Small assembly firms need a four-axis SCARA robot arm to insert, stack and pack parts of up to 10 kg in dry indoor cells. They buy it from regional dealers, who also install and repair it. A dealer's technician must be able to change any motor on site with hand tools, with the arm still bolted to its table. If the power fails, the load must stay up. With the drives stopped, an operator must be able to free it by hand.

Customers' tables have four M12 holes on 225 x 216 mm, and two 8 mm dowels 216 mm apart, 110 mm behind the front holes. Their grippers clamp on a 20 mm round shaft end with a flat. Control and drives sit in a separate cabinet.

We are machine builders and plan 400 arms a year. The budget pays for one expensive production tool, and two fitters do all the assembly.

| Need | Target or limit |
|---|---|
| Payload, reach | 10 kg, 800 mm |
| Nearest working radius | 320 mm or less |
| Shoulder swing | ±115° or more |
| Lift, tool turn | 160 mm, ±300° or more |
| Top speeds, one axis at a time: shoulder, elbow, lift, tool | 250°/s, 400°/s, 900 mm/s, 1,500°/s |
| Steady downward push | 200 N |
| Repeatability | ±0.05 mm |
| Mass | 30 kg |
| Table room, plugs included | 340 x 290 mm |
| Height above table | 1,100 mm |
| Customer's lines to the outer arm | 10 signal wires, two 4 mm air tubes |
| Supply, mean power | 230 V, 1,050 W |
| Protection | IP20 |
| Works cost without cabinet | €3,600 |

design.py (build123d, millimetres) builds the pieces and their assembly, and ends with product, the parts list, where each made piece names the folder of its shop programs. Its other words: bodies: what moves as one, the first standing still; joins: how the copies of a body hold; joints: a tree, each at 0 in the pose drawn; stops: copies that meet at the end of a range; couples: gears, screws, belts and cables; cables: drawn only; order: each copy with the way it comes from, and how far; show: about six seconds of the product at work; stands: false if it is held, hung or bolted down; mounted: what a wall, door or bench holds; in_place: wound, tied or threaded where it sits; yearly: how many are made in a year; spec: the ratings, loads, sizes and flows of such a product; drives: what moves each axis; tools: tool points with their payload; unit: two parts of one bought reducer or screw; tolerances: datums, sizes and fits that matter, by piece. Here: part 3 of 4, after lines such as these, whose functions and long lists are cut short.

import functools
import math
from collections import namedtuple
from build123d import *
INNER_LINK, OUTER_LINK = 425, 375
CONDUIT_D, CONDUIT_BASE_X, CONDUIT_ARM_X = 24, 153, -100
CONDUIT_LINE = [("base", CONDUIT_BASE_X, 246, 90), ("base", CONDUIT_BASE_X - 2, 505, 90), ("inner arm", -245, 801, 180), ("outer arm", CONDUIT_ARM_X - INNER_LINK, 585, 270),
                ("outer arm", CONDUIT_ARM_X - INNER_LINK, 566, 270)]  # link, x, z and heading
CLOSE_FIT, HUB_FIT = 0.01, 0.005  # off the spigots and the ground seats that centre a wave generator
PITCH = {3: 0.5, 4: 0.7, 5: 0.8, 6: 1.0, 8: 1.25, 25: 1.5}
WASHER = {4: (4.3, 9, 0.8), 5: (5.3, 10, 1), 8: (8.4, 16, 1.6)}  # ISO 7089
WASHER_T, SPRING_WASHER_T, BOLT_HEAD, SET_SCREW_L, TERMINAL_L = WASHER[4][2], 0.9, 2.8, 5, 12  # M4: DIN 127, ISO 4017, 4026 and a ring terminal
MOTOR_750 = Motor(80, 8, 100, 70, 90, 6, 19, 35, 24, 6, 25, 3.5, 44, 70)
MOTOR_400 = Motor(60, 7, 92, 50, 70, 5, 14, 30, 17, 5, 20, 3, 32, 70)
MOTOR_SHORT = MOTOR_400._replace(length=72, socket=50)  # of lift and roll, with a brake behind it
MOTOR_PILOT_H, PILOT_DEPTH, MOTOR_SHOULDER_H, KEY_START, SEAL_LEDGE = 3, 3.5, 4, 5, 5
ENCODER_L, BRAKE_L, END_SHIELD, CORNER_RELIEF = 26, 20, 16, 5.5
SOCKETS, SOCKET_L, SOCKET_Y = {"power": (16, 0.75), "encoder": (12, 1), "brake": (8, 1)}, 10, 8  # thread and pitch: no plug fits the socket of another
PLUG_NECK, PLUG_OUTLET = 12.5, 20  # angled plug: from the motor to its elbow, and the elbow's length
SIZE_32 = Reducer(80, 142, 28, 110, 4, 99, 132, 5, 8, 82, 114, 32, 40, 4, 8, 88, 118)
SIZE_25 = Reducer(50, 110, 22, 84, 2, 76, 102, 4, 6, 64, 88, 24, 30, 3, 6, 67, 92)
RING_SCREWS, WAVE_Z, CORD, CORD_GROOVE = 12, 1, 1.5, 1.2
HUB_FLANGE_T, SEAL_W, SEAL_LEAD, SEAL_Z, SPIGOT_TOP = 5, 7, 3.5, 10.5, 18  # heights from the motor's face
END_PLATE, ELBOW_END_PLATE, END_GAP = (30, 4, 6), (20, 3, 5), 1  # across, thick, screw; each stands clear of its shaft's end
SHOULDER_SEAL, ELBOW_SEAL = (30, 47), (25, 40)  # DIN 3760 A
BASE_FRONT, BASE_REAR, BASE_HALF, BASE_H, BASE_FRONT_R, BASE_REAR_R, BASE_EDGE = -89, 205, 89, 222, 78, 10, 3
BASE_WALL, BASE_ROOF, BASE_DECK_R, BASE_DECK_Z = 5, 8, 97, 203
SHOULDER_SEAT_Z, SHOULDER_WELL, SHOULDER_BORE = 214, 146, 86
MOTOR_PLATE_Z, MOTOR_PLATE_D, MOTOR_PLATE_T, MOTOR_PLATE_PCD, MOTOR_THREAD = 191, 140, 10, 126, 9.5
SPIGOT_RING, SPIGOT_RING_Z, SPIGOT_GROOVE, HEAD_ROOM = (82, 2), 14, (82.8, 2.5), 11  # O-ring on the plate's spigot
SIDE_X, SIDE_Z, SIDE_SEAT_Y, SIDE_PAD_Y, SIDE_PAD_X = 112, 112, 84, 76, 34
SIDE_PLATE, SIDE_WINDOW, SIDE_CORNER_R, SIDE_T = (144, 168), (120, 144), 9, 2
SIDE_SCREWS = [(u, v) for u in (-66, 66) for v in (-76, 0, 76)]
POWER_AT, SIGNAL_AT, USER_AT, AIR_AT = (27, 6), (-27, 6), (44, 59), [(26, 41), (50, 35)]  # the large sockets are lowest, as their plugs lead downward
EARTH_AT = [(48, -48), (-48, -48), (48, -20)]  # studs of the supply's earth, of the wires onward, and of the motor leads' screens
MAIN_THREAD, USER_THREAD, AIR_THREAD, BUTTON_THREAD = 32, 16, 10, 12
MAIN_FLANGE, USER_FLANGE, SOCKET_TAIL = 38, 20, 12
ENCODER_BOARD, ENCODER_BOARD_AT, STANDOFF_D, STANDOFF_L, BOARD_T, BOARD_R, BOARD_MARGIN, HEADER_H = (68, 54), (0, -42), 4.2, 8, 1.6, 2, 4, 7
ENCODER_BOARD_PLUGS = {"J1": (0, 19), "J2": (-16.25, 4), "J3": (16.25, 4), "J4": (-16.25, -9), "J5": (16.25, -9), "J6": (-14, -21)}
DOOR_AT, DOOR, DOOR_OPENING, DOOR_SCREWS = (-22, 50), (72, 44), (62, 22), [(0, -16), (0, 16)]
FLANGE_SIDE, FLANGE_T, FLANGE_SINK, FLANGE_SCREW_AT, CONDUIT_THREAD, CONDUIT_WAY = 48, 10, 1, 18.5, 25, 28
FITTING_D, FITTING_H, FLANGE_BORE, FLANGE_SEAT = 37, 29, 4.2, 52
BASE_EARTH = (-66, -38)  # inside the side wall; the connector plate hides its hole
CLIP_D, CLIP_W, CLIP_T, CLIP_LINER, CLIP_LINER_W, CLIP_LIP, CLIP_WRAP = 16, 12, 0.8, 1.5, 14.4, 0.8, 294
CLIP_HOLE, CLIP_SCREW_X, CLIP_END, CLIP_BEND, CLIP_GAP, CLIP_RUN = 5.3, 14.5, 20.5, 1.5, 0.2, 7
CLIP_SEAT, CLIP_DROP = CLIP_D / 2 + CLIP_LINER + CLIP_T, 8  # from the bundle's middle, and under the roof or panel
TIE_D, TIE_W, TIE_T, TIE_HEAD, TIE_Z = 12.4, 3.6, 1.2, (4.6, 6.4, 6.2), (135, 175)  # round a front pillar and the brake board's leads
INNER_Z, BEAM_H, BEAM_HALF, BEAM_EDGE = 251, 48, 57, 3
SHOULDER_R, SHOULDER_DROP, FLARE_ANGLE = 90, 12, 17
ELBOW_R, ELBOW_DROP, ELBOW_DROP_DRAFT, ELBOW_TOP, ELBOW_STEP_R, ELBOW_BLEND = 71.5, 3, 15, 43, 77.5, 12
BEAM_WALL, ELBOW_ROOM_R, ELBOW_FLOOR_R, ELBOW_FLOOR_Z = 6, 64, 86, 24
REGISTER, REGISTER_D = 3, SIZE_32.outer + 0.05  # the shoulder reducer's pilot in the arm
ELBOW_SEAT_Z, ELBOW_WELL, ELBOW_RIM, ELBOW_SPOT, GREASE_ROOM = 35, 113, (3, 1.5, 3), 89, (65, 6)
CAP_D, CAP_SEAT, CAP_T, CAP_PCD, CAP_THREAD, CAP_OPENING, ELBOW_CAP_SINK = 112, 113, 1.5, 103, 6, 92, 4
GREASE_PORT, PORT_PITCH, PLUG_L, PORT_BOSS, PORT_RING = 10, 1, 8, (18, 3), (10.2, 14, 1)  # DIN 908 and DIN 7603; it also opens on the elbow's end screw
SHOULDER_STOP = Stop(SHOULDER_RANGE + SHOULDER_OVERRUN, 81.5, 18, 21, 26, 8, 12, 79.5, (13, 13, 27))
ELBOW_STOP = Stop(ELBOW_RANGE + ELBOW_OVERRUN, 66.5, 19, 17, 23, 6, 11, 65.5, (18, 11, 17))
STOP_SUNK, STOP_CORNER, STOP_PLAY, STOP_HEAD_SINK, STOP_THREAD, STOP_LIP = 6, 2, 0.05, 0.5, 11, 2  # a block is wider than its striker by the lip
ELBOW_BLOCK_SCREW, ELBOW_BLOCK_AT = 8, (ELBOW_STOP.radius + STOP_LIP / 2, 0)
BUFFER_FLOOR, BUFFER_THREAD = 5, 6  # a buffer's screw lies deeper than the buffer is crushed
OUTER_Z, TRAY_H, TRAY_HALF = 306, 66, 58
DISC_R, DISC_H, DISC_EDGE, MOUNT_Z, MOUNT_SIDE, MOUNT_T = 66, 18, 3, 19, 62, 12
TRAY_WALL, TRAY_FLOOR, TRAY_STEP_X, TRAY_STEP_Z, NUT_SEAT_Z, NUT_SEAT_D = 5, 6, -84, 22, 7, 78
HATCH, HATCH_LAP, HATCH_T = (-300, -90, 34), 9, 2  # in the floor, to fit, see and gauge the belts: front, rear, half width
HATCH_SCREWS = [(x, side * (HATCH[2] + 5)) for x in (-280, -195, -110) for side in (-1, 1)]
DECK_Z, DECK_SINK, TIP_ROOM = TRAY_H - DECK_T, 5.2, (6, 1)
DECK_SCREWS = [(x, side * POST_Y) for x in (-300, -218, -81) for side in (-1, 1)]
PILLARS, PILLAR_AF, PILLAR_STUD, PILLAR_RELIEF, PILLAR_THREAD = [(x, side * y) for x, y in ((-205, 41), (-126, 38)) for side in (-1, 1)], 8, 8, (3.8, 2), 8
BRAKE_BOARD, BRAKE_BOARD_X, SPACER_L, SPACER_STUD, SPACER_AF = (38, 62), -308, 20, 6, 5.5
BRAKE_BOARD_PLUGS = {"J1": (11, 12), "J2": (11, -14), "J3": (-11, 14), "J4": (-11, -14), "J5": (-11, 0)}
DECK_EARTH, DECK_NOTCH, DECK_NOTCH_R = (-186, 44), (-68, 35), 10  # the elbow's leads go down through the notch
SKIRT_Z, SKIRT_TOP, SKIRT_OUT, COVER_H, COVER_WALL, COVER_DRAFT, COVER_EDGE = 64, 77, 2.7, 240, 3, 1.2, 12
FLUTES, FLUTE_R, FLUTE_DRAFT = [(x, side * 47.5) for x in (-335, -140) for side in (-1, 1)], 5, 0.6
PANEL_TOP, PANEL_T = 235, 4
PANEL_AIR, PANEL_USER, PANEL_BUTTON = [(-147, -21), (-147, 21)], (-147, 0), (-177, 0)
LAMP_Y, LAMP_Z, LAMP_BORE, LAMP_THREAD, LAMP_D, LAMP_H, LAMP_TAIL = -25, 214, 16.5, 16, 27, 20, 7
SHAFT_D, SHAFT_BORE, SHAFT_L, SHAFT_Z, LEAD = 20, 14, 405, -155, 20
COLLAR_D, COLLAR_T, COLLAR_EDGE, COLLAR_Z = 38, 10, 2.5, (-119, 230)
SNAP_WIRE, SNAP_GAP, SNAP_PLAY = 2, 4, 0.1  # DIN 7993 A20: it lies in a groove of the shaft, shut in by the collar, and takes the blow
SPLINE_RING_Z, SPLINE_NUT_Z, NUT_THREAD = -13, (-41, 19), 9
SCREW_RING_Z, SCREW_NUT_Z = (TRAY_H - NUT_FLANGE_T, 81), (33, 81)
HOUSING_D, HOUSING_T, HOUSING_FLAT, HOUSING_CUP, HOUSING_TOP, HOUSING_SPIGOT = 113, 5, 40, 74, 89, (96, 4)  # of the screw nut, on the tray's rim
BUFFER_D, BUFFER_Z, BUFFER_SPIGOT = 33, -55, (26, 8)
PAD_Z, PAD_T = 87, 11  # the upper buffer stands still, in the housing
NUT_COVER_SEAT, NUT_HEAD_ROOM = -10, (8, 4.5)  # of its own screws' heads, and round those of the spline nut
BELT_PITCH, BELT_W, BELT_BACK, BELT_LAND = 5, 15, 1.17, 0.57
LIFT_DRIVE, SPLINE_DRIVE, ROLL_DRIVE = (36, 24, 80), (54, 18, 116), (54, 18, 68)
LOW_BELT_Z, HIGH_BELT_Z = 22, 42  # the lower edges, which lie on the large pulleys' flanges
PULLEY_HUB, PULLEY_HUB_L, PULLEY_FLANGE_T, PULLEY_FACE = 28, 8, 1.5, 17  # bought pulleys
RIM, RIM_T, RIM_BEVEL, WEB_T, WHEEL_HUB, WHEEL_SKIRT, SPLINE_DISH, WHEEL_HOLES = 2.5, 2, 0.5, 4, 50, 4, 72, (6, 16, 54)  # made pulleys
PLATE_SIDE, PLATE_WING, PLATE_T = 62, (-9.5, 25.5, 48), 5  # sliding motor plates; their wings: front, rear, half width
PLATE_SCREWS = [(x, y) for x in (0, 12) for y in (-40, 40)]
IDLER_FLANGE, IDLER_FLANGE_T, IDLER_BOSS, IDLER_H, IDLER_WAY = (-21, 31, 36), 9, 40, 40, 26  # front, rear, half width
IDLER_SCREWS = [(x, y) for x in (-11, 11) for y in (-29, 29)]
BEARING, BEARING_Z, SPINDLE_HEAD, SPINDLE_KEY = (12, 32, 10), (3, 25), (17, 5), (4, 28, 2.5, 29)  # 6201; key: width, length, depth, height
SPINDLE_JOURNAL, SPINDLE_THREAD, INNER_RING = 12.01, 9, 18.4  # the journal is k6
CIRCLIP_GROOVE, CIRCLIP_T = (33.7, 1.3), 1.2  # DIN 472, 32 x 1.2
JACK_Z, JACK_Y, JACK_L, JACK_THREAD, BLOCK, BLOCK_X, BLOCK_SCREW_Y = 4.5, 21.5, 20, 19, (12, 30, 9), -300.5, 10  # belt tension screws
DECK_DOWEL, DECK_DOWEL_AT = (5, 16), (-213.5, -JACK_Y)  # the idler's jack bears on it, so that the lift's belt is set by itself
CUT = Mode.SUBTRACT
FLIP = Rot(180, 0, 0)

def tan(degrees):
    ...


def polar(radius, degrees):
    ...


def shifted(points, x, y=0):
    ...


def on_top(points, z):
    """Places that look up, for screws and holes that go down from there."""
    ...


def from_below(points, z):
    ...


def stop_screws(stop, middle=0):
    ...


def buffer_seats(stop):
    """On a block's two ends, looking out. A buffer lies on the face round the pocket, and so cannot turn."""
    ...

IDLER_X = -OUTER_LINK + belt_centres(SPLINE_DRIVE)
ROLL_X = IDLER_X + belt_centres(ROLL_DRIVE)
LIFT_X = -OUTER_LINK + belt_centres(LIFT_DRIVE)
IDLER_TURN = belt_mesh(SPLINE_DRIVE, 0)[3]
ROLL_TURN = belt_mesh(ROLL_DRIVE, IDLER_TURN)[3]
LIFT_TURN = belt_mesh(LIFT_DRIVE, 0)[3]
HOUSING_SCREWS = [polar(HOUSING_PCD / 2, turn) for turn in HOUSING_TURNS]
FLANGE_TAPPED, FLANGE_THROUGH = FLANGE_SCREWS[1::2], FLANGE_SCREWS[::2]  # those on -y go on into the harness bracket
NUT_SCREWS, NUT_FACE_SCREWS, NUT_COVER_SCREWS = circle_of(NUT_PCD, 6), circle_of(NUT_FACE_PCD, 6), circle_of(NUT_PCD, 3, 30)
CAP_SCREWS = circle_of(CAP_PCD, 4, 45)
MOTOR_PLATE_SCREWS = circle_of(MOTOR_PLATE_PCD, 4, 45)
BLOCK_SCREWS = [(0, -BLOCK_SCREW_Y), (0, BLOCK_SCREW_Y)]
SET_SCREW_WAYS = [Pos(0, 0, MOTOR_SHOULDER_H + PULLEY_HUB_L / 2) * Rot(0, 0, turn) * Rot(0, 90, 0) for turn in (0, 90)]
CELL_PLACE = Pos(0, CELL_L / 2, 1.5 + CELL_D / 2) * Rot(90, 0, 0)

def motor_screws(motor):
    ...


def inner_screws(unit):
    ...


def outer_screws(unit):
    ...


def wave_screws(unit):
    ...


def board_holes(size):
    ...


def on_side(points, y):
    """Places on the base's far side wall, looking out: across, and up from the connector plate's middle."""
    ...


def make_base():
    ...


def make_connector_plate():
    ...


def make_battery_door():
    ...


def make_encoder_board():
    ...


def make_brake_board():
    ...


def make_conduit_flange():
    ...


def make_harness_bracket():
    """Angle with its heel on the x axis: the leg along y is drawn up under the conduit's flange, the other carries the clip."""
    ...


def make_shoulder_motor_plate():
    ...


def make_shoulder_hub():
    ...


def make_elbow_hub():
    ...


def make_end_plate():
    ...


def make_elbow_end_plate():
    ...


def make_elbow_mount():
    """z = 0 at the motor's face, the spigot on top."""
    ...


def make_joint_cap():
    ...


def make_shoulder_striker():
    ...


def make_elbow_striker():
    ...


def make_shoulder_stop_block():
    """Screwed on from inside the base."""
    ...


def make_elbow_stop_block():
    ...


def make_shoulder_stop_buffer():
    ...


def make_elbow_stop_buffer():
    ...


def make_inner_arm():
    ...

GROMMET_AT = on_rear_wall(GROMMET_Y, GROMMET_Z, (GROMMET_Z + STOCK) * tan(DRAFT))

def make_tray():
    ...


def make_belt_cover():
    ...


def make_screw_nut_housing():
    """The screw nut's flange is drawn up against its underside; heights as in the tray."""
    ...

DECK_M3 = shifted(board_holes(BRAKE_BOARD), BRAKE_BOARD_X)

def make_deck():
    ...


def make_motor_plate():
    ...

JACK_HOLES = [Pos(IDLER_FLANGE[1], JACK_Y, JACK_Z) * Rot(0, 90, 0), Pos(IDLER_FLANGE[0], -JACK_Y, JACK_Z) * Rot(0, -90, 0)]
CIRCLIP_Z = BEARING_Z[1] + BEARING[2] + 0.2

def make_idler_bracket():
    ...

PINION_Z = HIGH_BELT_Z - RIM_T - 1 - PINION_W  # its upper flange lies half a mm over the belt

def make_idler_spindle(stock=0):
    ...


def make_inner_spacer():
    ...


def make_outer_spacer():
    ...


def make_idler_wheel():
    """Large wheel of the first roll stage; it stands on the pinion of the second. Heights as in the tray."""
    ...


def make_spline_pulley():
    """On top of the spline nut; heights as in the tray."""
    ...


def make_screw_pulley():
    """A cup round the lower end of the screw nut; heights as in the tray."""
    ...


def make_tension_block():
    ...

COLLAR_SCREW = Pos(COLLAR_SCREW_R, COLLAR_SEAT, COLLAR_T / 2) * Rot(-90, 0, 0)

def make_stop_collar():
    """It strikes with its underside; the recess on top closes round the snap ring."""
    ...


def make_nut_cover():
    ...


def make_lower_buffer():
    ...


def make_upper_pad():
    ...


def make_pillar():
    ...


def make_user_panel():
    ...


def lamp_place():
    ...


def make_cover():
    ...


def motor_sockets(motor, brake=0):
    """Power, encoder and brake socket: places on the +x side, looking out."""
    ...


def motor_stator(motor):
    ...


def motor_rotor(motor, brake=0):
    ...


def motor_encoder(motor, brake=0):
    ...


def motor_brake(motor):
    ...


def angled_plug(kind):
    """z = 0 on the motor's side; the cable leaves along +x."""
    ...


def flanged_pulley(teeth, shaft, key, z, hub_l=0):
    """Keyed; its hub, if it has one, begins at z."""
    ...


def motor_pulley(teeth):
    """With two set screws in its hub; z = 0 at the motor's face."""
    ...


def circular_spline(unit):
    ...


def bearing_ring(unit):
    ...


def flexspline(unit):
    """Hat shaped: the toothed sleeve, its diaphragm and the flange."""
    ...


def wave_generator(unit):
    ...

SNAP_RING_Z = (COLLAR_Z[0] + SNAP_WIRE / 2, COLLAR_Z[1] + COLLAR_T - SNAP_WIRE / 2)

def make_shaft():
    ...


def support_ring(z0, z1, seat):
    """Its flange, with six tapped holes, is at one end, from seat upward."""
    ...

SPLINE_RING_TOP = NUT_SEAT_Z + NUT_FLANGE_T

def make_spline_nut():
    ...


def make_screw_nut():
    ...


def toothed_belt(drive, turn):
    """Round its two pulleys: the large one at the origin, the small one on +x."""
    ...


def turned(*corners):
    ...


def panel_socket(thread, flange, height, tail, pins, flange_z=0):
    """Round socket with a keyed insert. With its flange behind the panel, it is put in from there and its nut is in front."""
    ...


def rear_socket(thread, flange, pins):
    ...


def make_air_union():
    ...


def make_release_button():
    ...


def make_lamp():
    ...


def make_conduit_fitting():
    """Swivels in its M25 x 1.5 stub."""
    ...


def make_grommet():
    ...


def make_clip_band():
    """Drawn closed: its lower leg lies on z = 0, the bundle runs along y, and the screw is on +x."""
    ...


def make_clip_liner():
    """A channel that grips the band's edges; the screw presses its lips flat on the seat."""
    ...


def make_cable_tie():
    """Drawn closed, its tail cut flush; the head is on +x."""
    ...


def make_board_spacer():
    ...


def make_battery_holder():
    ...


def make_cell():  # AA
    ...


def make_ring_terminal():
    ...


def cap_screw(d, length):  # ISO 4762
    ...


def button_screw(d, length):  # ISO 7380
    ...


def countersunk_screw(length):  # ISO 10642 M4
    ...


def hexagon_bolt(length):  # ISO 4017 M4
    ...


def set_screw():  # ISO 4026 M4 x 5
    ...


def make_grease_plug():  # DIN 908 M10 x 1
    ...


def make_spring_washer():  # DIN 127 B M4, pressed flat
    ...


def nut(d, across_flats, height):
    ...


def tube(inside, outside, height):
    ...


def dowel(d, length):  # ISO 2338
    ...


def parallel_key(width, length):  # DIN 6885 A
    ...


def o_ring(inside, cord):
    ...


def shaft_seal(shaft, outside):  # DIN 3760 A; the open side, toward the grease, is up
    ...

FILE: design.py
def make_snap_ring():  # DIN 7993 A20
    gap = math.degrees(2 * math.asin(SNAP_GAP / SHAFT_D))
    with BuildPart() as ring:
        Torus(SHAFT_D / 2, SNAP_WIRE / 2, major_angle=360 - gap, rotation=(0, 0, gap / 2))
    return ring.part


def make_circlip():  # DIN 472, 32 x 1.2
    outside = CIRCLIP_GROOVE[0] / 2
    with BuildPart() as ring:
        with BuildSketch():
            Circle(outside)
            with Locations((0, -0.6)):
                Circle(outside - 2.6, mode=CUT)
            with Locations((-5.5, -13.4), (5.5, -13.4)):
                Circle(2.4)
                Circle(1.25, mode=CUT)
            Rectangle(6.6, outside, align=(Align.CENTER, Align.MAX), mode=CUT)
        extrude(amount=CIRCLIP_T)
    return ring.part


# ---- Where the pieces stand
def placed(frame, places):
    return [frame * place for place in places]


def key_place(shaft, depth, middle):
    return Pos(shaft / 2 - depth, 0, middle) * Rot(0, 90, 0)


def motor_key(frame, motor):
    return frame * key_place(motor.shaft, motor.key_t, KEY_START + motor.key_l / 2)


def jack_bolt(hole, gap):
    """Its head bears on a motor plate or on the dowel, so far from the tapped face."""
    return hole * Pos(0, 0, gap - BOLT_HEAD)


def sunk_screws(block, stop, d, points):
    return placed(block, on_top(points, stop.height - d - STOP_HEAD_SINK))


ARM = Pos(0, 0, INNER_Z)
ELBOW = ARM * Pos(-INNER_LINK, 0)
TRAY = Pos(-INNER_LINK, 0, OUTER_Z)
NOSE = TRAY * Pos(-OUTER_LINK, 0)
IDLER = TRAY * Pos(IDLER_X, 0, TRAY_H)
SPINDLE = TRAY * Pos(IDLER_X, 0) * Rot(0, 0, IDLER_TURN)
BLOCK_AT = TRAY * Pos(BLOCK_X, 0, TRAY_H)
PANEL = TRAY * Pos(0, 0, PANEL_TOP - PANEL_T)
SIDE = on_side([(0, 0)], SIDE_SEAT_Y)[0]
SHOULDER_GEAR, ELBOW_GEAR = Pos(0, 0, SHOULDER_SEAT_Z), ELBOW * Pos(0, 0, ELBOW_SEAT_Z)
SHOULDER_CAP, ELBOW_CAP = ARM * Pos(0, 0, REGISTER - SHOULDER_DROP), ELBOW * Pos(0, 0, ELBOW_CAP_SINK - ELBOW_DROP - CAP_T)
SHOULDER_MOTOR = Pos(0, 0, MOTOR_PLATE_Z)
ELBOW_MOTOR = TRAY * Pos(0, 0, MOUNT_Z + MOUNT_T) * Rot(0, 180, 0)
LIFT_PLATE, ROLL_PLATE = TRAY * Pos(LIFT_X, 0, TRAY_H), TRAY * Pos(ROLL_X, 0, TRAY_H)
LIFT_MOTOR, ROLL_MOTOR = LIFT_PLATE * Pos(0, 0, PLATE_T) * FLIP, ROLL_PLATE * Pos(0, 0, PLATE_T) * Rot(0, 180, 0)
LIFT_ROTOR, ROLL_ROTOR = LIFT_PLATE * Pos(0, 0, PLATE_T) * Rot(0, 0, LIFT_TURN) * FLIP, ROLL_PLATE * Pos(0, 0, PLATE_T) * Rot(0, 0, ROLL_TURN) * FLIP
ENCODER_BOARD_PLACE = SIDE * Pos(*ENCODER_BOARD_AT, SIDE_T - STANDOFF_L) * Rot(0, 180, 0)
BRAKE_BOARD_PLACE = TRAY * Pos(BRAKE_BOARD_X, 0, TRAY_H + SPACER_L)
HOLDER_PLACE = SIDE * Pos(*DOOR_AT, SIDE_T) * Rot(0, 0, 90) * Rot(0, 180, 0)
SHOULDER_BLOCK, SHOULDER_STRIKER = Pos(0, 0, BASE_H - STOP_SUNK), ARM * Pos(0, 0, STOP_SUNK - SHOULDER_DROP) * Rot(0, 180, 0)
ELBOW_BLOCK, ELBOW_STRIKER = ELBOW * Pos(0, 0, ELBOW_TOP - STOP_SUNK), TRAY * Pos(0, 0, STOP_SUNK) * Rot(0, 180, 0)
SHOULDER_BUFFERS, ELBOW_BUFFERS = placed(SHOULDER_BLOCK, buffer_seats(SHOULDER_STOP)), placed(ELBOW_BLOCK, buffer_seats(ELBOW_STOP))
CONDUIT_ENDS = [Pos(CONDUIT_BASE_X, 0, BASE_H - FLANGE_SINK), TRAY * Pos(CONDUIT_ARM_X, 0, PANEL_TOP)]
BRACKETS = [under * Pos(0, -CLIP_SEAT) * FLIP for under in (Pos(CONDUIT_BASE_X, 0, BASE_H - BASE_ROOF), PANEL * Pos(CONDUIT_ARM_X, 0))]
CLIPS = [bracket * Pos(0, 0, CLIP_DROP) * Rot(90, 0, 0) for bracket in BRACKETS]
TIES = shifted(PILLARS[:2], PILLAR_AF / math.sqrt(3) - TIE_D / 2)  # each bears on its pillar's rear corner
COLLARS = [NOSE * Pos(0, 0, COLLAR_Z[0] + COLLAR_T) * Rot(0, 0, 60) * FLIP, NOSE * Pos(0, 0, COLLAR_Z[1]) * Rot(0, 0, 60)]
PLATE_WASHERS = placed(LIFT_PLATE, on_top(PLATE_SCREWS, PLATE_T)) + placed(ROLL_PLATE, on_top(PLATE_SCREWS, PLATE_T))
IDLER_WASHERS = placed(IDLER, on_top(IDLER_SCREWS, IDLER_FLANGE_T))
JACKS = [(BLOCK_AT * Pos(BLOCK[0] / 2, 0, JACK_Z) * Rot(0, 90, 0), LIFT_X - PLATE_SIDE / 2 - BLOCK_X - BLOCK[0] / 2),
         (IDLER * JACK_HOLES[0], ROLL_X - PLATE_SIDE / 2 - IDLER_X - IDLER_FLANGE[1]),
         (IDLER * JACK_HOLES[1], IDLER_X + IDLER_FLANGE[0] - DECK_DOWEL_AT[0] - DECK_DOWEL[0] / 2)]
STUDS, UNDER_NUT = placed(SIDE, from_below(EARTH_AT, 0)), WASHER_T + SPRING_WASHER_T  # the supply's earth has a stud of its own
TERMINALS = {"supply": STUDS[0] * Rot(0, 0, 90), "to base": STUDS[1] * Rot(0, 0, 90), "to deck": STUDS[1] * Pos(0, 0, WASHER_T) * Rot(0, 0, -90),
             "base": on_side([BASE_EARTH], SIDE_PAD_Y)[0] * FLIP * Rot(0, 0, -90), "deck": TRAY * Pos(*DECK_EARTH, TRAY_H), "screens": STUDS[2] * Rot(0, 0, -90)}
PLUGS = {f"{axis} {kind}": frame * motor_sockets(motor, BRAKE_L * (motor is MOTOR_SHORT))[kind] * Rot(0, 0, spin)
         for axis, frame, motor, spins in (("shoulder", SHOULDER_MOTOR, MOTOR_750, (180, 180)), ("elbow", ELBOW_MOTOR, MOTOR_400, (90, 135)),
                                           ("roll", ROLL_MOTOR, MOTOR_SHORT, (0, 0, 90)), ("lift", LIFT_MOTOR, MOTOR_SHORT, (0, 0, 90)))
         for kind, spin in zip(SOCKETS, spins)}

PLACES = {
    "Shoulder stop washer": from_below(stop_screws(SHOULDER_STOP), BASE_DECK_Z),
    "Shoulder stop screw": from_below(stop_screws(SHOULDER_STOP), BASE_DECK_Z - WASHER[8][2]),
    "Shoulder stop buffer": SHOULDER_BUFFERS,
    "Buffer screw with thread lock": [buffer * Pos(0, 0, BUFFER_FLOOR) for buffer in SHOULDER_BUFFERS + ELBOW_BUFFERS],
    "Shoulder striker screw": sunk_screws(SHOULDER_STRIKER, SHOULDER_STOP, SHOULDER_STOP.screw, stop_screws(SHOULDER_STOP)),
    "Shoulder spline washer": from_below(inner_screws(SIZE_32), MOTOR_PLATE_Z + MOTOR_PLATE_T),
    "Shoulder spline screw": from_below(inner_screws(SIZE_32), MOTOR_PLATE_Z + MOTOR_PLATE_T - WASHER[5][2]),
    "Shoulder ring screw": placed(SHOULDER_GEAR, from_below(outer_screws(SIZE_32), SIZE_32.step)),
    "Shoulder plate screw": from_below(MOTOR_PLATE_SCREWS, MOTOR_PLATE_Z),
    "Shoulder motor screw": placed(SHOULDER_MOTOR, from_below(motor_screws(MOTOR_750), -MOTOR_750.flange)),
    "Shoulder wave screw with thread lock": placed(SHOULDER_GEAR, on_top(wave_screws(SIZE_32), WAVE_Z + SIZE_32.wave_w)),
    "Shoulder cap screw": placed(SHOULDER_CAP, from_below(CAP_SCREWS, 0)),
    "Elbow stop screw": sunk_screws(ELBOW_BLOCK, ELBOW_STOP, ELBOW_BLOCK_SCREW, [ELBOW_BLOCK_AT]),
    "Elbow stop buffer": ELBOW_BUFFERS,
    "Elbow striker screw": sunk_screws(ELBOW_STRIKER, ELBOW_STOP, ELBOW_STOP.screw, stop_screws(ELBOW_STOP)),
    "Elbow spline washer": placed(ELBOW, from_below(inner_screws(SIZE_25), ELBOW_FLOOR_Z)),
    "Elbow spline screw": placed(ELBOW, from_below(inner_screws(SIZE_25), ELBOW_FLOOR_Z - WASHER_T)),
    "Elbow ring screw": placed(ELBOW_GEAR, from_below(outer_screws(SIZE_25), SIZE_25.step)),
    "Elbow motor screw": placed(ELBOW_MOTOR, from_below(motor_screws(MOTOR_400), -MOTOR_400.flange)),
    "Elbow wave screw with thread lock": placed(ELBOW_GEAR, from_below(wave_screws(SIZE_25), WAVE_Z)),
    "Elbow cap screw": placed(ELBOW_CAP, from_below(CAP_SCREWS, 0)),
    "Spline ring screw": placed(NOSE, from_below(NUT_SCREWS, 0)),
    "Spline pulley screw with thread lock": placed(NOSE, on_top(NUT_FACE_SCREWS, SPLINE_NUT_Z[1] + WEB_T)),
    "Screw ring screw": placed(NOSE, on_top(NUT_SCREWS, HOUSING_TOP)),
    "Screw pulley screw with thread lock": placed(NOSE, from_below(NUT_FACE_SCREWS, SCREW_NUT_Z[0] - WEB_T)),

    "Housing screw": placed(NOSE, on_top(HOUSING_SCREWS, TRAY_H + HOUSING_T)),
    "Belt cover screw": placed(TRAY, from_below(HATCH_SCREWS, -HATCH_T)),
    "Snap ring": [NOSE * Pos(0, 0, z) * Rot(0, 0, 60) for z in SNAP_RING_Z],
    "Nut cover screw": placed(NOSE, from_below(NUT_COVER_SCREWS, NUT_COVER_SEAT)),
    "Stop collar": COLLARS,
    "Collar screw with thread lock": [collar * COLLAR_SCREW for collar in COLLARS],
    "Deck screw with thread lock": placed(TRAY, on_top(DECK_SCREWS, TRAY_H - DECK_SINK)),
    "Motor plate": [LIFT_PLATE, ROLL_PLATE],
    "Plate washer": PLATE_WASHERS,
    "Plate screw": [washer * Pos(0, 0, WASHER_T) for washer in PLATE_WASHERS],
    "Lift motor screw": placed(LIFT_MOTOR, from_below(motor_screws(MOTOR_400), -MOTOR_400.flange)),
    "Roll motor screw": placed(ROLL_MOTOR, from_below(motor_screws(MOTOR_400), -MOTOR_400.flange)),
    **{f"{axis} set screw with thread lock": [rotor * way * Pos(0, 0, MOTOR_400.shaft / 2 + SET_SCREW_L + over) for way, over in zip(SET_SCREW_WAYS, (MOTOR_400.key - MOTOR_400.key_t, 0))]
       for axis, rotor in (("Lift", LIFT_ROTOR), ("Roll", ROLL_ROTOR))},
    "Idler washer": IDLER_WASHERS,
    "Idler screw": [washer * Pos(0, 0, WASHER_T) for washer in IDLER_WASHERS],
    "Idler bearing inner ring": [IDLER * Pos(0, 0, z) for z in BEARING_Z],
    "Idler bearing outer ring": [IDLER * Pos(0, 0, z) for z in BEARING_Z],
    "Block screw": placed(BLOCK_AT, on_top(BLOCK_SCREWS, BLOCK[2])),
    "Tension bolt": [jack_bolt(*jack) for jack in JACKS],
    "Tension lock nut": [hole for hole, _ in JACKS],
    "Board spacer": placed(TRAY, on_top(DECK_M3, TRAY_H)),
    "Brake board screw": placed(BRAKE_BOARD_PLACE, on_top(board_holes(BRAKE_BOARD), BOARD_T)),
    "Pillar": placed(TRAY, on_top(PILLARS, TRAY_H)),
    "Panel screw": placed(PANEL, on_top(PILLARS, PANEL_T)),
    "Cover screw": placed(TRAY, on_top(FLUTES, SKIRT_TOP)),
    "Conduit flange": CONDUIT_ENDS,
    "Conduit fitting": [end * Pos(0, 0, FLANGE_T) for end in CONDUIT_ENDS],
    "Flange screw": [end * place for end in CONDUIT_ENDS for place in on_top(FLANGE_TAPPED, FLANGE_T - FLANGE_BORE)],
    "Bracket screw": [end * place for end in CONDUIT_ENDS for place in on_top(FLANGE_THROUGH, FLANGE_T - FLANGE_BORE)],
    "Harness bracket": BRACKETS,
    "Harness clip band": CLIPS,
    "Harness clip liner": CLIPS,
    "Clip screw with thread lock": [clip * Pos(CLIP_SCREW_X, 0, 2 * CLIP_T + CLIP_GAP) for clip in CLIPS],
    "Cable tie": [place for z in TIE_Z for place in placed(TRAY, on_top(TIES, z))],
    "Air union": placed(SIDE, on_top(AIR_AT, SIDE_T)) + placed(PANEL, on_top(PANEL_AIR, PANEL_T)),
    "Air union nut": placed(SIDE, from_below(AIR_AT, 0)) + placed(PANEL, from_below(PANEL_AIR, 0)),
    "User socket nut": [SIDE * Pos(*USER_AT, SIDE_T), PANEL * Pos(*PANEL_USER) * FLIP],
    "Main socket nut": placed(SIDE, on_top([POWER_AT, SIGNAL_AT], SIDE_T)),
    "Connector plate screw with thread lock": placed(SIDE, on_top(SIDE_SCREWS, SIDE_T)),
    "Door screw": placed(SIDE, on_top(shifted(DOOR_SCREWS, *DOOR_AT), 2 * SIDE_T)),
    "Door nut": placed(SIDE, from_below(shifted(DOOR_SCREWS, *DOOR_AT), 0)),
    "Board standoff": placed(SIDE, from_below(shifted(board_holes(ENCODER_BOARD), *ENCODER_BOARD_AT), SIDE_T)),
    "Encoder board screw": placed(ENCODER_BOARD_PLACE, on_top(board_holes(ENCODER_BOARD), BOARD_T)),
    "Earth stud": [stud * Pos(0, 0, -SIDE_T) for stud in STUDS],
    "Earth terminal": list(TERMINALS.values()),
    "Earth washer": [TERMINALS[name] * Pos(0, 0, WASHER_T) for name in ("supply", "to deck", "base", "deck", "screens")],
    "Earth nut": [TERMINALS[name] * Pos(0, 0, UNDER_NUT) for name in ("supply", "to deck", "screens")],
    "Earth screw": [TERMINALS[name] * Pos(0, 0, UNDER_NUT) for name in ("base", "deck")],
    **{name: [place for plug, place in PLUGS.items() if plug.endswith(kind)] for name, kind in (("Motor plug", "power"), ("Encoder plug", "encoder"), ("Brake plug", "brake"))},
}

if __name__ == "__main__":
    joint_cap, stop_collar, snap_ring, pillar, board_spacer = make_joint_cap(), make_stop_collar(), make_snap_ring(), make_pillar(), make_board_spacer()
    shoulder_buffer, elbow_buffer, (motor_plug, encoder_cable_plug, brake_cable_plug) = make_shoulder_stop_buffer(), make_elbow_stop_buffer(), map(angled_plug, SOCKETS)
    large_end_plate, motor_plate, conduit_flange, conduit_fitting = make_end_plate(), make_motor_plate(), make_conduit_flange(), make_conduit_fitting()
    clinch_nut, spring_washer = turned((1.5, -0.9), (STANDOFF_D / 2, -0.9), (STANDOFF_D / 2, 0), (3.15, 0), (3.15, 1.5), (1.5, 1.5)), make_spring_washer()
    air_union, ring_terminal, earth_stud = make_air_union(), make_ring_terminal(), turned((0, 0), (2, 0), (2, 10, 0.48), (0, 10))
    short_stator, short_rotor, short_brake, short_encoder = motor_stator(MOTOR_SHORT), motor_rotor(MOTOR_SHORT, BRAKE_L), motor_brake(MOTOR_SHORT), motor_encoder(MOTOR_SHORT, BRAKE_L)
    small_key, washer, grub, jack, panel_screw = parallel_key(MOTOR_400.key, MOTOR_400.key_l), tube(*WASHER[4]), set_screw(), hexagon_bolt(JACK_L), countersunk_screw(10)
    harness_bracket, clip_band, clip_liner, cable_tie = make_harness_bracket(), make_clip_band(), make_clip_liner(), make_cable_tie()
    assembly = Compound(children=[
        Location() * make_base(),  # Base-1
        SIDE * make_connector_plate(),  # Connector plate-1
        *[place * button_screw(4, 10) for place in PLACES["Connector plate screw with thread lock"]],  # Connector plate screw with thread lock
        SIDE * Pos(*POWER_AT, SIDE_T) * rear_socket(MAIN_THREAD, MAIN_FLANGE, 22),  # Power socket-1
        SIDE * Pos(*SIGNAL_AT, SIDE_T) * rear_socket(MAIN_THREAD, MAIN_FLANGE, 16),  # Signal socket-1
        *[place * nut(MAIN_THREAD, 36, 4) for place in PLACES["Main socket nut"]],  # Main socket nut
        SIDE * Pos(*USER_AT, SIDE_T) * rear_socket(USER_THREAD, USER_FLANGE, 12),  # User inlet-1
        PANEL * Pos(*PANEL_USER, PANEL_T) * panel_socket(USER_THREAD, USER_FLANGE, 12, 15, 12),  # User socket-1
        *[place * nut(USER_THREAD, 19, 3) for place in PLACES["User socket nut"]],  # User socket nut
        *[place * air_union for place in PLACES["Air union"]],  # Air union
        *[place * nut(AIR_THREAD, 14, 3) for place in PLACES["Air union nut"]],  # Air union nut
        *[place * earth_stud for place in PLACES["Earth stud"]],  # Earth stud
        *[place * ring_terminal for place in PLACES["Earth terminal"]],  # Earth terminal
        *[place * spring_washer for place in PLACES["Earth washer"]],  # Earth washer
        *[place * nut(4, 7, 3.2) for place in PLACES["Earth nut"]],  # Earth nut
        *[place * button_screw(4, 8) for place in PLACES["Earth screw"]],  # Earth screw
        *[place * tube(3, STANDOFF_D, STANDOFF_L) for place in PLACES["Board standoff"]],  # Board standoff
        ENCODER_BOARD_PLACE * make_encoder_board(),  # Encoder board-1
        *[place * button_screw(3, 6) for place in PLACES["Encoder board screw"]],  # Encoder board screw
        *[place * clinch_nut for place in PLACES["Door nut"]],  # Door nut
        SIDE * Pos(*DOOR_AT, SIDE_T) * make_battery_door(),  # Battery door-1
        *[place * button_screw(3, 6) for place in PLACES["Door screw"]],  # Door screw
        HOLDER_PLACE * make_battery_holder(),  # Battery holder-1
        HOLDER_PLACE * CELL_PLACE * make_cell(),  # Encoder battery-1
        *[place * conduit_flange for place in PLACES["Conduit flange"]],  # Conduit flange
        *[place * cap_screw(4, 12) for place in PLACES["Flange screw"]],  # Flange screw
        *[place * conduit_fitting for place in PLACES["Conduit fitting"]],  # Conduit fitting
        *[place * harness_bracket for place in PLACES["Harness bracket"]],  # Harness bracket
        *[place * cap_screw(4, 16) for place in PLACES["Bracket screw"]],  # Bracket screw
        *[place * clip_band for place in PLACES["Harness clip band"]],  # Harness clip band
        *[place * clip_liner for place in PLACES["Harness clip liner"]],  # Harness clip liner
        *[place * cap_screw(5, 8) for place in PLACES["Clip screw with thread lock"]],  # Clip screw with thread lock
        *[place * cable_tie for place in PLACES["Cable tie"]],  # Cable tie
        *[place * motor_plug for place in PLACES["Motor plug"]],  # Motor plug
        *[place * encoder_cable_plug for place in PLACES["Encoder plug"]],  # Encoder plug
        *[place * brake_cable_plug for place in PLACES["Brake plug"]],  # Brake plug

        SHOULDER_MOTOR * motor_stator(MOTOR_750),  # Shoulder motor stator-1
        SHOULDER_MOTOR * motor_rotor(MOTOR_750),  # Shoulder motor rotor-1
        SHOULDER_MOTOR * motor_encoder(MOTOR_750),  # Shoulder motor encoder-1
        *[place * cap_screw(6, 16) for place in PLACES["Shoulder motor screw"]],  # Shoulder motor screw
        SHOULDER_MOTOR * make_shoulder_motor_plate(),  # Shoulder motor plate-1
        *[place * cap_screw(6, 20) for place in PLACES["Shoulder plate screw"]],  # Shoulder plate screw
        Pos(0, 0, MOTOR_PLATE_Z + SPIGOT_RING_Z) * o_ring(*SPIGOT_RING),  # Shoulder plate O-ring-1
        SHOULDER_MOTOR * Pos(0, 0, SEAL_Z) * shaft_seal(*SHOULDER_SEAL),  # Shoulder shaft seal-1
        motor_key(SHOULDER_MOTOR, MOTOR_750) * parallel_key(MOTOR_750.key, MOTOR_750.key_l),  # Shoulder key-1
        SHOULDER_MOTOR * make_shoulder_hub(),  # Shoulder hub-1
        SHOULDER_MOTOR * Pos(0, 0, MOTOR_750.shaft_l + END_GAP) * large_end_plate,  # End plate-1
        SHOULDER_MOTOR * Pos(0, 0, MOTOR_750.shaft_l + END_GAP + END_PLATE[1]) * cap_screw(6, 16),  # Shoulder end screw with thread lock-1
        SHOULDER_GEAR * wave_generator(SIZE_32),  # Shoulder wave generator-1
        *[place * cap_screw(4, 12) for place in PLACES["Shoulder wave screw with thread lock"]],  # Shoulder wave screw with thread lock
        SHOULDER_GEAR * circular_spline(SIZE_32),  # Shoulder circular spline-1
        SHOULDER_GEAR * flexspline(SIZE_32),  # Shoulder flexspline-1
        SHOULDER_GEAR * bearing_ring(SIZE_32),  # Shoulder crossed roller bearing-1
        SHOULDER_GEAR * Pos(0, 0, CORD_GROOVE / 2) * o_ring(SIZE_32.inner_ring, CORD),  # Shoulder lower O-ring-1
        SHOULDER_GEAR * Pos(0, 0, SIZE_32.height - CORD_GROOVE / 2) * o_ring(SIZE_32.outer_ring, CORD),  # Shoulder upper O-ring-1
        *[place * tube(*WASHER[5]) for place in PLACES["Shoulder spline washer"]],  # Shoulder spline washer
        *[place * cap_screw(5, 20) for place in PLACES["Shoulder spline screw"]],  # Shoulder spline screw
        *[place * cap_screw(5, 35) for place in PLACES["Shoulder ring screw"]],  # Shoulder ring screw
        SHOULDER_BLOCK * make_shoulder_stop_block(),  # Shoulder stop block-1
        *[place * shoulder_buffer for place in PLACES["Shoulder stop buffer"]],  # Shoulder stop buffer
        *[place * cap_screw(3, 10) for place in PLACES["Buffer screw with thread lock"]],  # Buffer screw with thread lock
        *[place * tube(*WASHER[8]) for place in PLACES["Shoulder stop washer"]],  # Shoulder stop washer
        *[place * cap_screw(8, 30) for place in PLACES["Shoulder stop screw"]],  # Shoulder stop screw

        ARM * make_inner_arm(),  # Inner arm-1
        SHOULDER_CAP * joint_cap,  # Joint cap-1
        *[place * button_screw(3, 6) for place in PLACES["Shoulder cap screw"]],  # Shoulder cap screw
        ELBOW_CAP * joint_cap,  # Joint cap-2
        *[place * button_screw(3, 6) for place in PLACES["Elbow cap screw"]],  # Elbow cap screw
        SHOULDER_STRIKER * make_shoulder_striker(),  # Shoulder striker-1
        *[place * cap_screw(8, 25) for place in PLACES["Shoulder striker screw"]],  # Shoulder striker screw
        ELBOW_BLOCK * make_elbow_stop_block(),  # Elbow stop block-1
        *[place * cap_screw(8, 20) for place in PLACES["Elbow stop screw"]],  # Elbow stop screw
        *[place * elbow_buffer for place in PLACES["Elbow stop buffer"]],  # Elbow stop buffer
        ELBOW * Pos(0, 0, ELBOW_FLOOR_Z) * FLIP * tube(*PORT_RING),  # Grease plug ring-1
        ELBOW * Pos(0, 0, ELBOW_FLOOR_Z - PORT_RING[2]) * FLIP * make_grease_plug(),  # Grease plug-1

        ELBOW_MOTOR * motor_stator(MOTOR_400),  # Elbow motor stator-1
        ELBOW_MOTOR * motor_rotor(MOTOR_400),  # Elbow motor rotor-1
        ELBOW_MOTOR * motor_encoder(MOTOR_400),  # Elbow motor encoder-1
        *[place * cap_screw(5, 30) for place in PLACES["Elbow motor screw"]],  # Elbow motor screw
        ELBOW_MOTOR * make_elbow_mount(),  # Elbow motor mount-1
        ELBOW_MOTOR * Pos(0, 0, SEAL_Z) * shaft_seal(*ELBOW_SEAL),  # Elbow shaft seal-1
        motor_key(ELBOW_MOTOR, MOTOR_400) * small_key,  # Motor key-1
        ELBOW_MOTOR * make_elbow_hub(),  # Elbow hub-1
        ELBOW_MOTOR * Pos(0, 0, MOTOR_400.shaft_l + END_GAP) * make_elbow_end_plate(),  # Elbow end plate-1
        ELBOW_MOTOR * Pos(0, 0, MOTOR_400.shaft_l + END_GAP + ELBOW_END_PLATE[1]) * cap_screw(5, 12),  # Elbow end screw with thread lock-1
        ELBOW_GEAR * wave_generator(SIZE_25),  # Elbow wave generator-1
        *[place * cap_screw(3, 10) for place in PLACES["Elbow wave screw with thread lock"]],  # Elbow wave screw with thread lock
        ELBOW_GEAR * circular_spline(SIZE_25),  # Elbow circular spline-1
        ELBOW_GEAR * flexspline(SIZE_25),  # Elbow flexspline-1
        ELBOW_GEAR * bearing_ring(SIZE_25),  # Elbow crossed roller bearing-1
        ELBOW_GEAR * Pos(0, 0, CORD_GROOVE / 2) * o_ring(SIZE_25.inner_ring, CORD),  # Elbow lower O-ring-1
        ELBOW_GEAR * Pos(0, 0, SIZE_25.height - CORD_GROOVE / 2) * o_ring(SIZE_25.outer_ring, CORD),  # Elbow upper O-ring-1
        *[place * washer for place in PLACES["Elbow spline washer"]],  # Elbow spline washer
        *[place * cap_screw(4, 16) for place in PLACES["Elbow spline screw"]],  # Elbow spline screw
        *[place * cap_screw(4, 30) for place in PLACES["Elbow ring screw"]],  # Elbow ring screw

        TRAY * make_tray(),  # Outer arm tray-1
        ELBOW_STRIKER * make_elbow_striker(),  # Elbow striker-1
        *[place * cap_screw(6, 20) for place in PLACES["Elbow striker screw"]],  # Elbow striker screw
        TRAY * GROMMET_AT * make_grommet(),  # Grommet-1
        TRAY * Pos(0, 0, -HATCH_T) * make_belt_cover(),  # Belt cover-1
        *[place * button_screw(3, 8) for place in PLACES["Belt cover screw"]],  # Belt cover screw
        TRAY * Pos(0, 0, DECK_Z) * make_deck(),  # Drive deck-1
        TRAY * Pos(*DECK_DOWEL_AT, DECK_Z) * dowel(*DECK_DOWEL),  # Deck dowel-1
        *[place * cap_screw(5, 12) for place in PLACES["Deck screw with thread lock"]],  # Deck screw with thread lock

        NOSE * Pos(0, 0, SHAFT_Z) * make_shaft(),  # Screw spline shaft-1
        *[place * stop_collar for place in PLACES["Stop collar"]],  # Stop collar
        *[place * cap_screw(4, 12) for place in PLACES["Collar screw with thread lock"]],  # Collar screw with thread lock
        *[place * snap_ring for place in PLACES["Snap ring"]],  # Snap ring
        NOSE * make_spline_nut(),  # Spline nut-1
        NOSE * support_ring(SPLINE_RING_Z, SPLINE_RING_TOP, NUT_SEAT_Z),  # Spline nut bearing-1
        *[place * cap_screw(4, 12) for place in PLACES["Spline ring screw"]],  # Spline ring screw
        NOSE * make_spline_pulley(),  # Spline nut pulley-1
        *[place * button_screw(4, 10) for place in PLACES["Spline pulley screw with thread lock"]],  # Spline pulley screw with thread lock
        NOSE * Pos(0, 0, BUFFER_Z) * make_lower_buffer(),  # Lower buffer-1
        NOSE * make_nut_cover(),  # Nut cover-1
        *[place * cap_screw(3, 16) for place in PLACES["Nut cover screw"]],  # Nut cover screw
        NOSE * make_screw_nut(),  # Screw nut-1
        NOSE * support_ring(*SCREW_RING_Z, SCREW_RING_Z[0]),  # Screw nut bearing-1
        *[place * cap_screw(4, 30) for place in PLACES["Screw ring screw"]],  # Screw ring screw
        NOSE * make_screw_pulley(),  # Screw nut pulley-1
        *[place * button_screw(4, 10) for place in PLACES["Screw pulley screw with thread lock"]],  # Screw pulley screw with thread lock
        NOSE * make_screw_nut_housing(),  # Screw nut housing-1
        *[place * button_screw(4, 16) for place in PLACES["Housing screw"]],  # Housing screw
        NOSE * Pos(0, 0, PAD_Z) * make_upper_pad(),  # Upper buffer-1

        *[place * motor_plate for place in PLACES["Motor plate"]],  # Motor plate
        *[place * washer for place in PLACES["Plate washer"]],  # Plate washer
        *[place * cap_screw(4, 12) for place in PLACES["Plate screw"]],  # Plate screw
        LIFT_MOTOR * short_stator,  # Lift motor stator-1
        LIFT_ROTOR * short_rotor,  # Lift motor rotor-1
        LIFT_MOTOR * short_brake,  # Lift motor brake-1
        LIFT_MOTOR * short_encoder,  # Lift motor encoder-1
        *[place * cap_screw(5, 12) for place in PLACES["Lift motor screw"]],  # Lift motor screw
        motor_key(LIFT_ROTOR, MOTOR_400) * small_key,  # Motor key-2
        LIFT_ROTOR * motor_pulley(LIFT_DRIVE[1]),  # Lift motor pulley-1
        *[place * grub for place in PLACES["Lift set screw with thread lock"]],  # Lift set screw with thread lock
        NOSE * Pos(0, 0, HIGH_BELT_Z) * toothed_belt(LIFT_DRIVE, 0),  # Lift belt-1
        BLOCK_AT * make_tension_block(),  # Tension block-1
        *[place * cap_screw(4, 16) for place in PLACES["Block screw"]],  # Block screw
        *[place * jack for place in PLACES["Tension bolt"]],  # Tension bolt
        *[place * nut(4, 7, 2) for place in PLACES["Tension lock nut"]],  # Tension lock nut

        ROLL_MOTOR * short_stator,  # Roll motor stator-1
        ROLL_ROTOR * short_rotor,  # Roll motor rotor-1
        ROLL_MOTOR * short_brake,  # Roll motor brake-1
        ROLL_MOTOR * short_encoder,  # Roll motor encoder-1
        *[place * cap_screw(5, 12) for place in PLACES["Roll motor screw"]],  # Roll motor screw
        motor_key(ROLL_ROTOR, MOTOR_400) * small_key,  # Motor key-3
        ROLL_ROTOR * motor_pulley(ROLL_DRIVE[1]),  # Roll motor pulley-1
        *[place * grub for place in PLACES["Roll set screw with thread lock"]],  # Roll set screw with thread lock
        TRAY * Pos(IDLER_X, 0, HIGH_BELT_Z) * toothed_belt(ROLL_DRIVE, IDLER_TURN),  # Roll motor belt-1
        NOSE * Pos(0, 0, LOW_BELT_Z) * toothed_belt(SPLINE_DRIVE, 0),  # Roll spline belt-1
        IDLER * make_idler_bracket(),  # Idler bracket-1
        *[place * washer for place in PLACES["Idler washer"]],  # Idler washer
        *[place * cap_screw(4, 16) for place in PLACES["Idler screw"]],  # Idler screw
        *[place * tube(BEARING[0], INNER_RING, BEARING[2]) for place in PLACES["Idler bearing inner ring"]],  # Idler bearing inner ring
        *[place * tube(INNER_RING + 0.1, *BEARING[1:]) for place in PLACES["Idler bearing outer ring"]],  # Idler bearing outer ring
        IDLER * Pos(0, 0, BEARING_Z[0] + BEARING[2]) * make_inner_spacer(),  # Inner spacer-1
        IDLER * Pos(0, 0, BEARING_Z[0] + BEARING[2]) * make_outer_spacer(),  # Outer spacer-1
        IDLER * Pos(0, 0, CIRCLIP_Z) * make_circlip(),  # Idler circlip-1
        SPINDLE * make_idler_spindle(),  # Idler spindle-1
        SPINDLE * key_place(BEARING[0], SPINDLE_KEY[2], SPINDLE_KEY[3] + SPINDLE_KEY[1] / 2) * parallel_key(*SPINDLE_KEY[:2]),  # Idler key-1
        SPINDLE * make_idler_wheel(),  # Idler wheel-1
        SPINDLE * flanged_pulley(SPLINE_DRIVE[1], BEARING[0], SPINDLE_KEY[0], PINION_Z),  # Idler pinion-1
        SPINDLE * Pos(0, 0, PINION_Z) * FLIP * large_end_plate,  # End plate-2
        SPINDLE * Pos(0, 0, PINION_Z - END_PLATE[1]) * FLIP * cap_screw(6, 12),  # Idler end screw with thread lock-1

        *[place * board_spacer for place in PLACES["Board spacer"]],  # Board spacer
        BRAKE_BOARD_PLACE * make_brake_board(),  # Brake board-1
        *[place * button_screw(3, 6) for place in PLACES["Brake board screw"]],  # Brake board screw
        *[place * pillar for place in PLACES["Pillar"]],  # Pillar
        PANEL * make_user_panel(),  # User panel-1
        *[place * panel_screw for place in PLACES["Panel screw"]],  # Panel screw
        PANEL * Pos(*PANEL_BUTTON, PANEL_T) * make_release_button(),  # Brake release button-1
        PANEL * Pos(*PANEL_BUTTON) * FLIP * nut(BUTTON_THREAD, 14, 2),  # Button nut-1
        TRAY * make_cover(),  # Cover-1
        *[place * button_screw(4, 20) for place in PLACES["Cover screw"]],  # Cover screw
        TRAY * lamp_place() * make_lamp(),  # Signal lamp-1
        TRAY * lamp_place() * Pos(0, 0, -COVER_WALL) * FLIP * nut(LAMP_THREAD, 19, 2.5),  # Lamp nut-1
    ])


# ---- The product
def copies(*names):
    """All copies of each piece; a name with a number stands for that copy alone."""
    return [copy for name in names for copy in ([name] if name[-1].isdigit() else [f"{name}-{k + 1}" for k in range(len(PLACES.get(name, [0])))])]


def xyz(place):
    return [round(v, 3) for v in place.position]


def way(place, direction=(0, 0, 1)):
    return [round(v, 4) for v in (place * Pos(*direction)).position - place.position]


def thread(d, pitch, place, z0, z1, male=False):
    return {"male": male, "d": d, "pitch": pitch, "from": xyz(place * Pos(0, 0, z0)), "to": xyz(place * Pos(0, 0, z1))}


def tapped_holes(places, d, depth):
    return [thread(d, PITCH[d], place, 0, -depth) for place in places]


def made(folder, material, finish, **more):
    return {"folder": folder, "material": material, "finish": finish, **more}


def bought(name, material, finish, grams, *threads, **more):
    return {"bought": name, "material": material, "finish": finish, "grams": grams, **({"threads": list(threads)} if threads else {}), **more}


def panel_nut(d, pitch, across_flats, height, grams):
    return bought(f"thin panel nut M{d}x{pitch}, hexagon {across_flats}, {height} thick, brass", "brass", "nickel", grams, thread(d, pitch, HERE, 0, height))


def servo(axis, motor, name, grams, brake=0):
    sockets = {kind: thread(*SOCKETS[kind], place, 0, SOCKET_L, True) for kind, place in motor_sockets(motor, brake).items()}
    return {f"{axis} motor stator": bought(name, "aluminium and steel", BLACK, grams[0], sockets["power"]),
            f"{axis} motor rotor": bought(name, "steel", "steel", grams[1], *tapped_holes([Pos(0, 0, motor.shaft_l)], motor.screw, 2.5 * motor.screw)),
            f"{axis} motor encoder": bought(name, "aluminium", BLACK, grams[2], sockets["encoder"]),
            **({f"{axis} motor brake": bought(name, "steel", BLACK, grams[3], sockets["brake"])} if brake else {})}


def strain_wave(axis, size, unit, grams):
    name = f"flat strain wave reducer size {size}, {unit.ratio}:1, with crossed roller output bearing"
    return {f"{axis} circular spline": bought(name, "alloy steel", "steel", grams[0], *tapped_holes(from_below(inner_screws(unit), 0), unit.screw, unit.thread)),
            f"{axis} crossed roller bearing": bought(name, "bearing steel", "blackened steel", grams[1]),
            f"{axis} flexspline": bought(name, "alloy steel", "blackened steel", grams[2]),
            f"{axis} wave generator": bought(name, "bearing steel", "steel", grams[3]),
            f"{axis} lower O-ring": {"bought": f"ORING {unit.inner_ring}x{CORD}"},
            f"{axis} upper O-ring": {"bought": f"ORING {unit.outer_ring}x{CORD}"}}


def belt(drive, grams):
    return bought(f"timing belt HTD 5M, 5 mm pitch, {BELT_W} wide, endless, {drive[2] * BELT_PITCH} long", "rubber", "black rubber", grams, flexible=True)


def timing_pulley(teeth, grams):
    return bought(f"timing pulley HTD 5M, {teeth} teeth, {BELT_W} mm belt, bore {MOTOR_400.shaft}, keyway", "aluminium 6061", "aluminium", grams,
                  *[thread(4, PITCH[4], place, MOTOR_400.shaft / 2, PULLEY_HUB / 2) for place in SET_SCREW_WAYS])


def cable_plug(kind, words, grams):
    return bought(f"keyed angled M{SOCKETS[kind][0]} {kind} cable plug, {words}, moulded on its cable", "pa66", "black plastic", grams, thread(*SOCKETS[kind], HERE, 2, SOCKET_L))


def rear_socket_entry(name, material, finish, grams, d):
    return bought(name, material, finish, grams, thread(d, 1.5, HERE, 0, 14, True))


def key(width, length, grams):
    return bought(f"parallel key DIN6885 A {width} x {width} x {length}, steel C45", "steel C45", "bright steel", grams)


def hinge(name, on, moves, place, limit=None):
    return {"name": name, "type": "hinge", "on": on, "moves": moves, "at": xyz(place), "axis": [0, 0, 1], **({"range": [-limit, limit]} if limit else {})}


def put(names, direction, travel=40):
    return {"put": copies(*names.split(", ")), "from": list(direction), "travel": travel}


def start(names):
    return {"put": copies(*names.split(", "))}


def group(name, steps, direction, travel):
    return [{"group": name, "steps": steps}, {"put": [f"@{name}"], "from": list(direction), "travel": travel}]


def looped(name):
    return {"put": copies(name), "in_place": "threaded"}


def one_by_one(name, travel=30, numbers=None):
    """Each copy along its own axis."""
    return [put(f"{name}-{k + 1}", way(place), travel) for k, place in enumerate(PLACES[name]) if numbers is None or k + 1 in numbers]


def belt_motor(axis, number, rotor):
    """The motor on its sliding plate, with its pulley."""
    parts = ", ".join(f"{axis} motor {part}" for part in ("stator", "rotor", "brake", "encoder"))
    return group(f"{axis.lower()} motor", [start(parts), put(f"Motor key-{number + 1}", way(rotor, (1, 0, 0)), 10), put(f"Motor plate-{number}", BELOW), put(f"{axis} motor screw", ABOVE, 160),
                                           put(f"{axis} motor pulley", BELOW), *one_by_one(f"{axis} set screw with thread lock", 12)], ABOVE, 80)


def stop_block(axis, screws):
    return group(f"{axis.lower()} stop", [start(f"{axis} stop block"), *one_by_one(f"{axis} stop buffer", 20), *one_by_one("Buffer screw with thread lock", 40, screws)], ABOVE, 20)

def harness_clamp(k):
    return group(f"harness clamp {k}", [start(f"Harness bracket-{k}"), put(f"Harness clip band-{k}, Harness clip liner-{k}", FAR, 20),
                                        put(f"Clip screw with thread lock-{k}", FAR, 30)], BELOW, 30)


def run(body, frame, radius, *corners):
    """A cable's points along straights, with round corners."""
    points = [corner.position if isinstance(corner, Location) else (frame * Pos(*corner)).position for corner in corners]
    legs = [b - a for a, b in zip(points, points[1:])]
    stations = [(points[0], legs[0])]
    for point, before, after in zip(points[1:], legs, legs[1:]):
        half, into, out = before.get_angle(after) / 2, before.normalized(), after.normalized()
        middle = point + (out - into).normalized() * radius * (1 / math.cos(math.radians(half)) - 1)
        stations += [(point - into * radius * tan(half), into), *[(middle, into + out)] * (half > 30), (point + out * radius * tan(half), out)]
    stations.append((points[-1], legs[-1]))
    kept = [station for k, station in enumerate(stations) if k == 0 or (station[0] - stations[k - 1][0]).dot(station[1].normalized()) > 0.5 or station[1].get_angle(stations[k - 1][1]) > 1]
    return [[body, [round(v, 2) for v in point], [round(v, 3) for v in leg.normalized()]] for point, leg in kept]


def arch(across=0, aside=0):
    """The conduit's line, or a line inside it."""
    return [[body, [round(x + polar(across, slope - 90)[0], 2), aside, round(z + polar(across, slope - 90)[1], 2)], [round(polar(1, slope)[0], 3), 0, round(polar(1, slope)[1], 3)]] for body, x, z, slope in CONDUIT_LINE]


def outlet(plug, beyond=0):
    return PLUGS[plug] * Pos(PLUG_OUTLET + beyond, 0, PLUG_NECK + SOCKETS[plug.split()[1]][0] / 2)


def header(board, plugs, name, above=0):
    return board * Pos(*plugs[name], BOARD_T + HEADER_H + above)


def behind_plate(spot, inside):
    return SIDE * Pos(*spot, -inside)


def cable(d, colour, *runs):
    return {"d": d, "finish": f"{colour} rubber", "through": [point for part in runs for point in part]}


def in_base(d, colour, *corners):
    return cable(d, colour, run("base", HERE, BEND * d, *corners))


def in_arm(d, colour, *corners):
    return cable(d, colour, run("outer arm", TRAY, BEND * d, *corners))


def through_conduit(lead, below, beyond):
    """From the base, along its lane of the conduit, into the outer arm: the last of below and the first of beyond are heights under the clips."""
    d, colour, across, aside = HARNESS[lead]
    base_x, arm_x = CONDUIT_BASE_X + across, CONDUIT_ARM_X - across
    return cable(d, colour, run("base", HERE, BEND * d, *below[:-1], (base_x, aside, below[-1]), (base_x, aside, BASE_H)), arch(across, aside),
                 run("outer arm", TRAY, BEND * d, (arm_x, aside, PANEL_TOP), (arm_x, aside, beyond[0]), *beyond[1:]))


def slack(end, x, y, z):
    """From the connector plate across the base to y, and down to x and z: a loop that lets the plate come out."""
    return [end, (end.position.X, y, end.position.Z), (x, y, z)]


def service_loop(end, x, y, low):
    return [*slack(end, x, y, low), low]


def tied(spot, side, *heights):
    """Along a front pillar, inside its ties."""
    (x, y), (forward, outward) = PILLARS[1], TIED[spot]
    return [(x - forward, side * (y + outward), z) for z in heights]


def in_grommet(aside, out, up=0):
    return TRAY * GROMMET_AT * Pos(-up, aside, out)


def encoder_plug(name, above=0):
    return header(ENCODER_BOARD_PLACE, ENCODER_BOARD_PLUGS, name, above)


def brake_plug(name, above=0):
    return header(BRAKE_BOARD_PLACE, BRAKE_BOARD_PLUGS, name, above)


def close_fit(d, z, size, x=0, position=None):
    """A bore or spigot that centres a reducer or a wave generator."""
    return {"at": [x, d / 2, z], "size": size, "ra": 0.8, **({"position": position} if position else {})}


def hub_tolerances(motor, unit, wave_z):
    seat = MOTOR_SHOULDER_H + SEAL_LEAD
    return {"general": "ISO 2768-fH", "datums": [[0, motor.shaft / 2 + 1, MOTOR_SHOULDER_H], [0, motor.shaft / 2, seat]],
            "features": [close_fit(motor.shaft, seat, "H6"), close_fit(unit.bore - HUB_FIT, wave_z + unit.wave_w / 2, "h5", position=RUN_OUT)]}


def lug(name, beyond=0):
    return TERMINALS[name] * Pos(TERMINAL_L + beyond, 0, 2)


def power_pin(x, y, inside=SOCKET_TAIL):
    return behind_plate((POWER_AT[0] + x, POWER_AT[1] + y), inside)


HERE = Location()
BEND = 3.05  # a cable's bend radius, in diameters
HARNESS = {  # diameter, colour, and the lane in the bundle, which just fills its clips
    "elbow power": (5, "orange", -3.3, 4.5), "roll power": (5, "orange", 0.8, -5.5), "lift power": (5, "orange", -4, -3.9),
    "elbow encoder": (4, "green", -6.1, 0.1), "roll encoder": (4, "green", 1.8, -1), "lift encoder": (4, "green", -2, 0.2),
    "brake": (3.5, "black", 0.7, 3), "user": (4.5, "grey", 5.8, 0.5), "earth": (2.5, "yellow", 0.1, 6), "near air": (4, "blue", 4.8, -3.6), "far air": (4, "blue", 4.1, 4.4)}
TIED = {"inside": (4.8, -3.2), "ahead": (6.2, 0), "outside": (4.8, 2.8)}  # from a pillar's middle
RUN_OUT, MILLED_RUN_OUT = 0.015, 0.03  # between the two centring faces of a turned piece, and of a casting
MILLED_PILOT = [0, 0.04]  # of the reducers' pilots that are too wide for the boring head
ABOVE, BELOW, BEHIND, AHEAD, FAR, NEAR = (0, 0, 1), (0, 0, -1), (1, 0, 0), (-1, 0, 0), (0, 1, 0), (0, -1, 0)
BLACK, SILVER = "#202022 paint", "#c9cacc paint"
SERVO_400 = "AC servo motor 400 W, 60 mm frame, 230 V, 1.27 N m, 3000 rpm rated, 6000 top, 17-bit absolute encoder"
SERVO_BRAKED = SERVO_400 + ", short body, spring-applied brake 1.3 N m 24 V 7 W"
SCREW_SPLINE = f"ball screw spline {SHAFT_D} x {LEAD}, hollow, {SHAFT_L} long, both nuts in flanged angular contact bearings"
P_CLIP = f"P-clip {CLIP_D} mm, band {CLIP_W} wide, rubber-lined steel, M5"
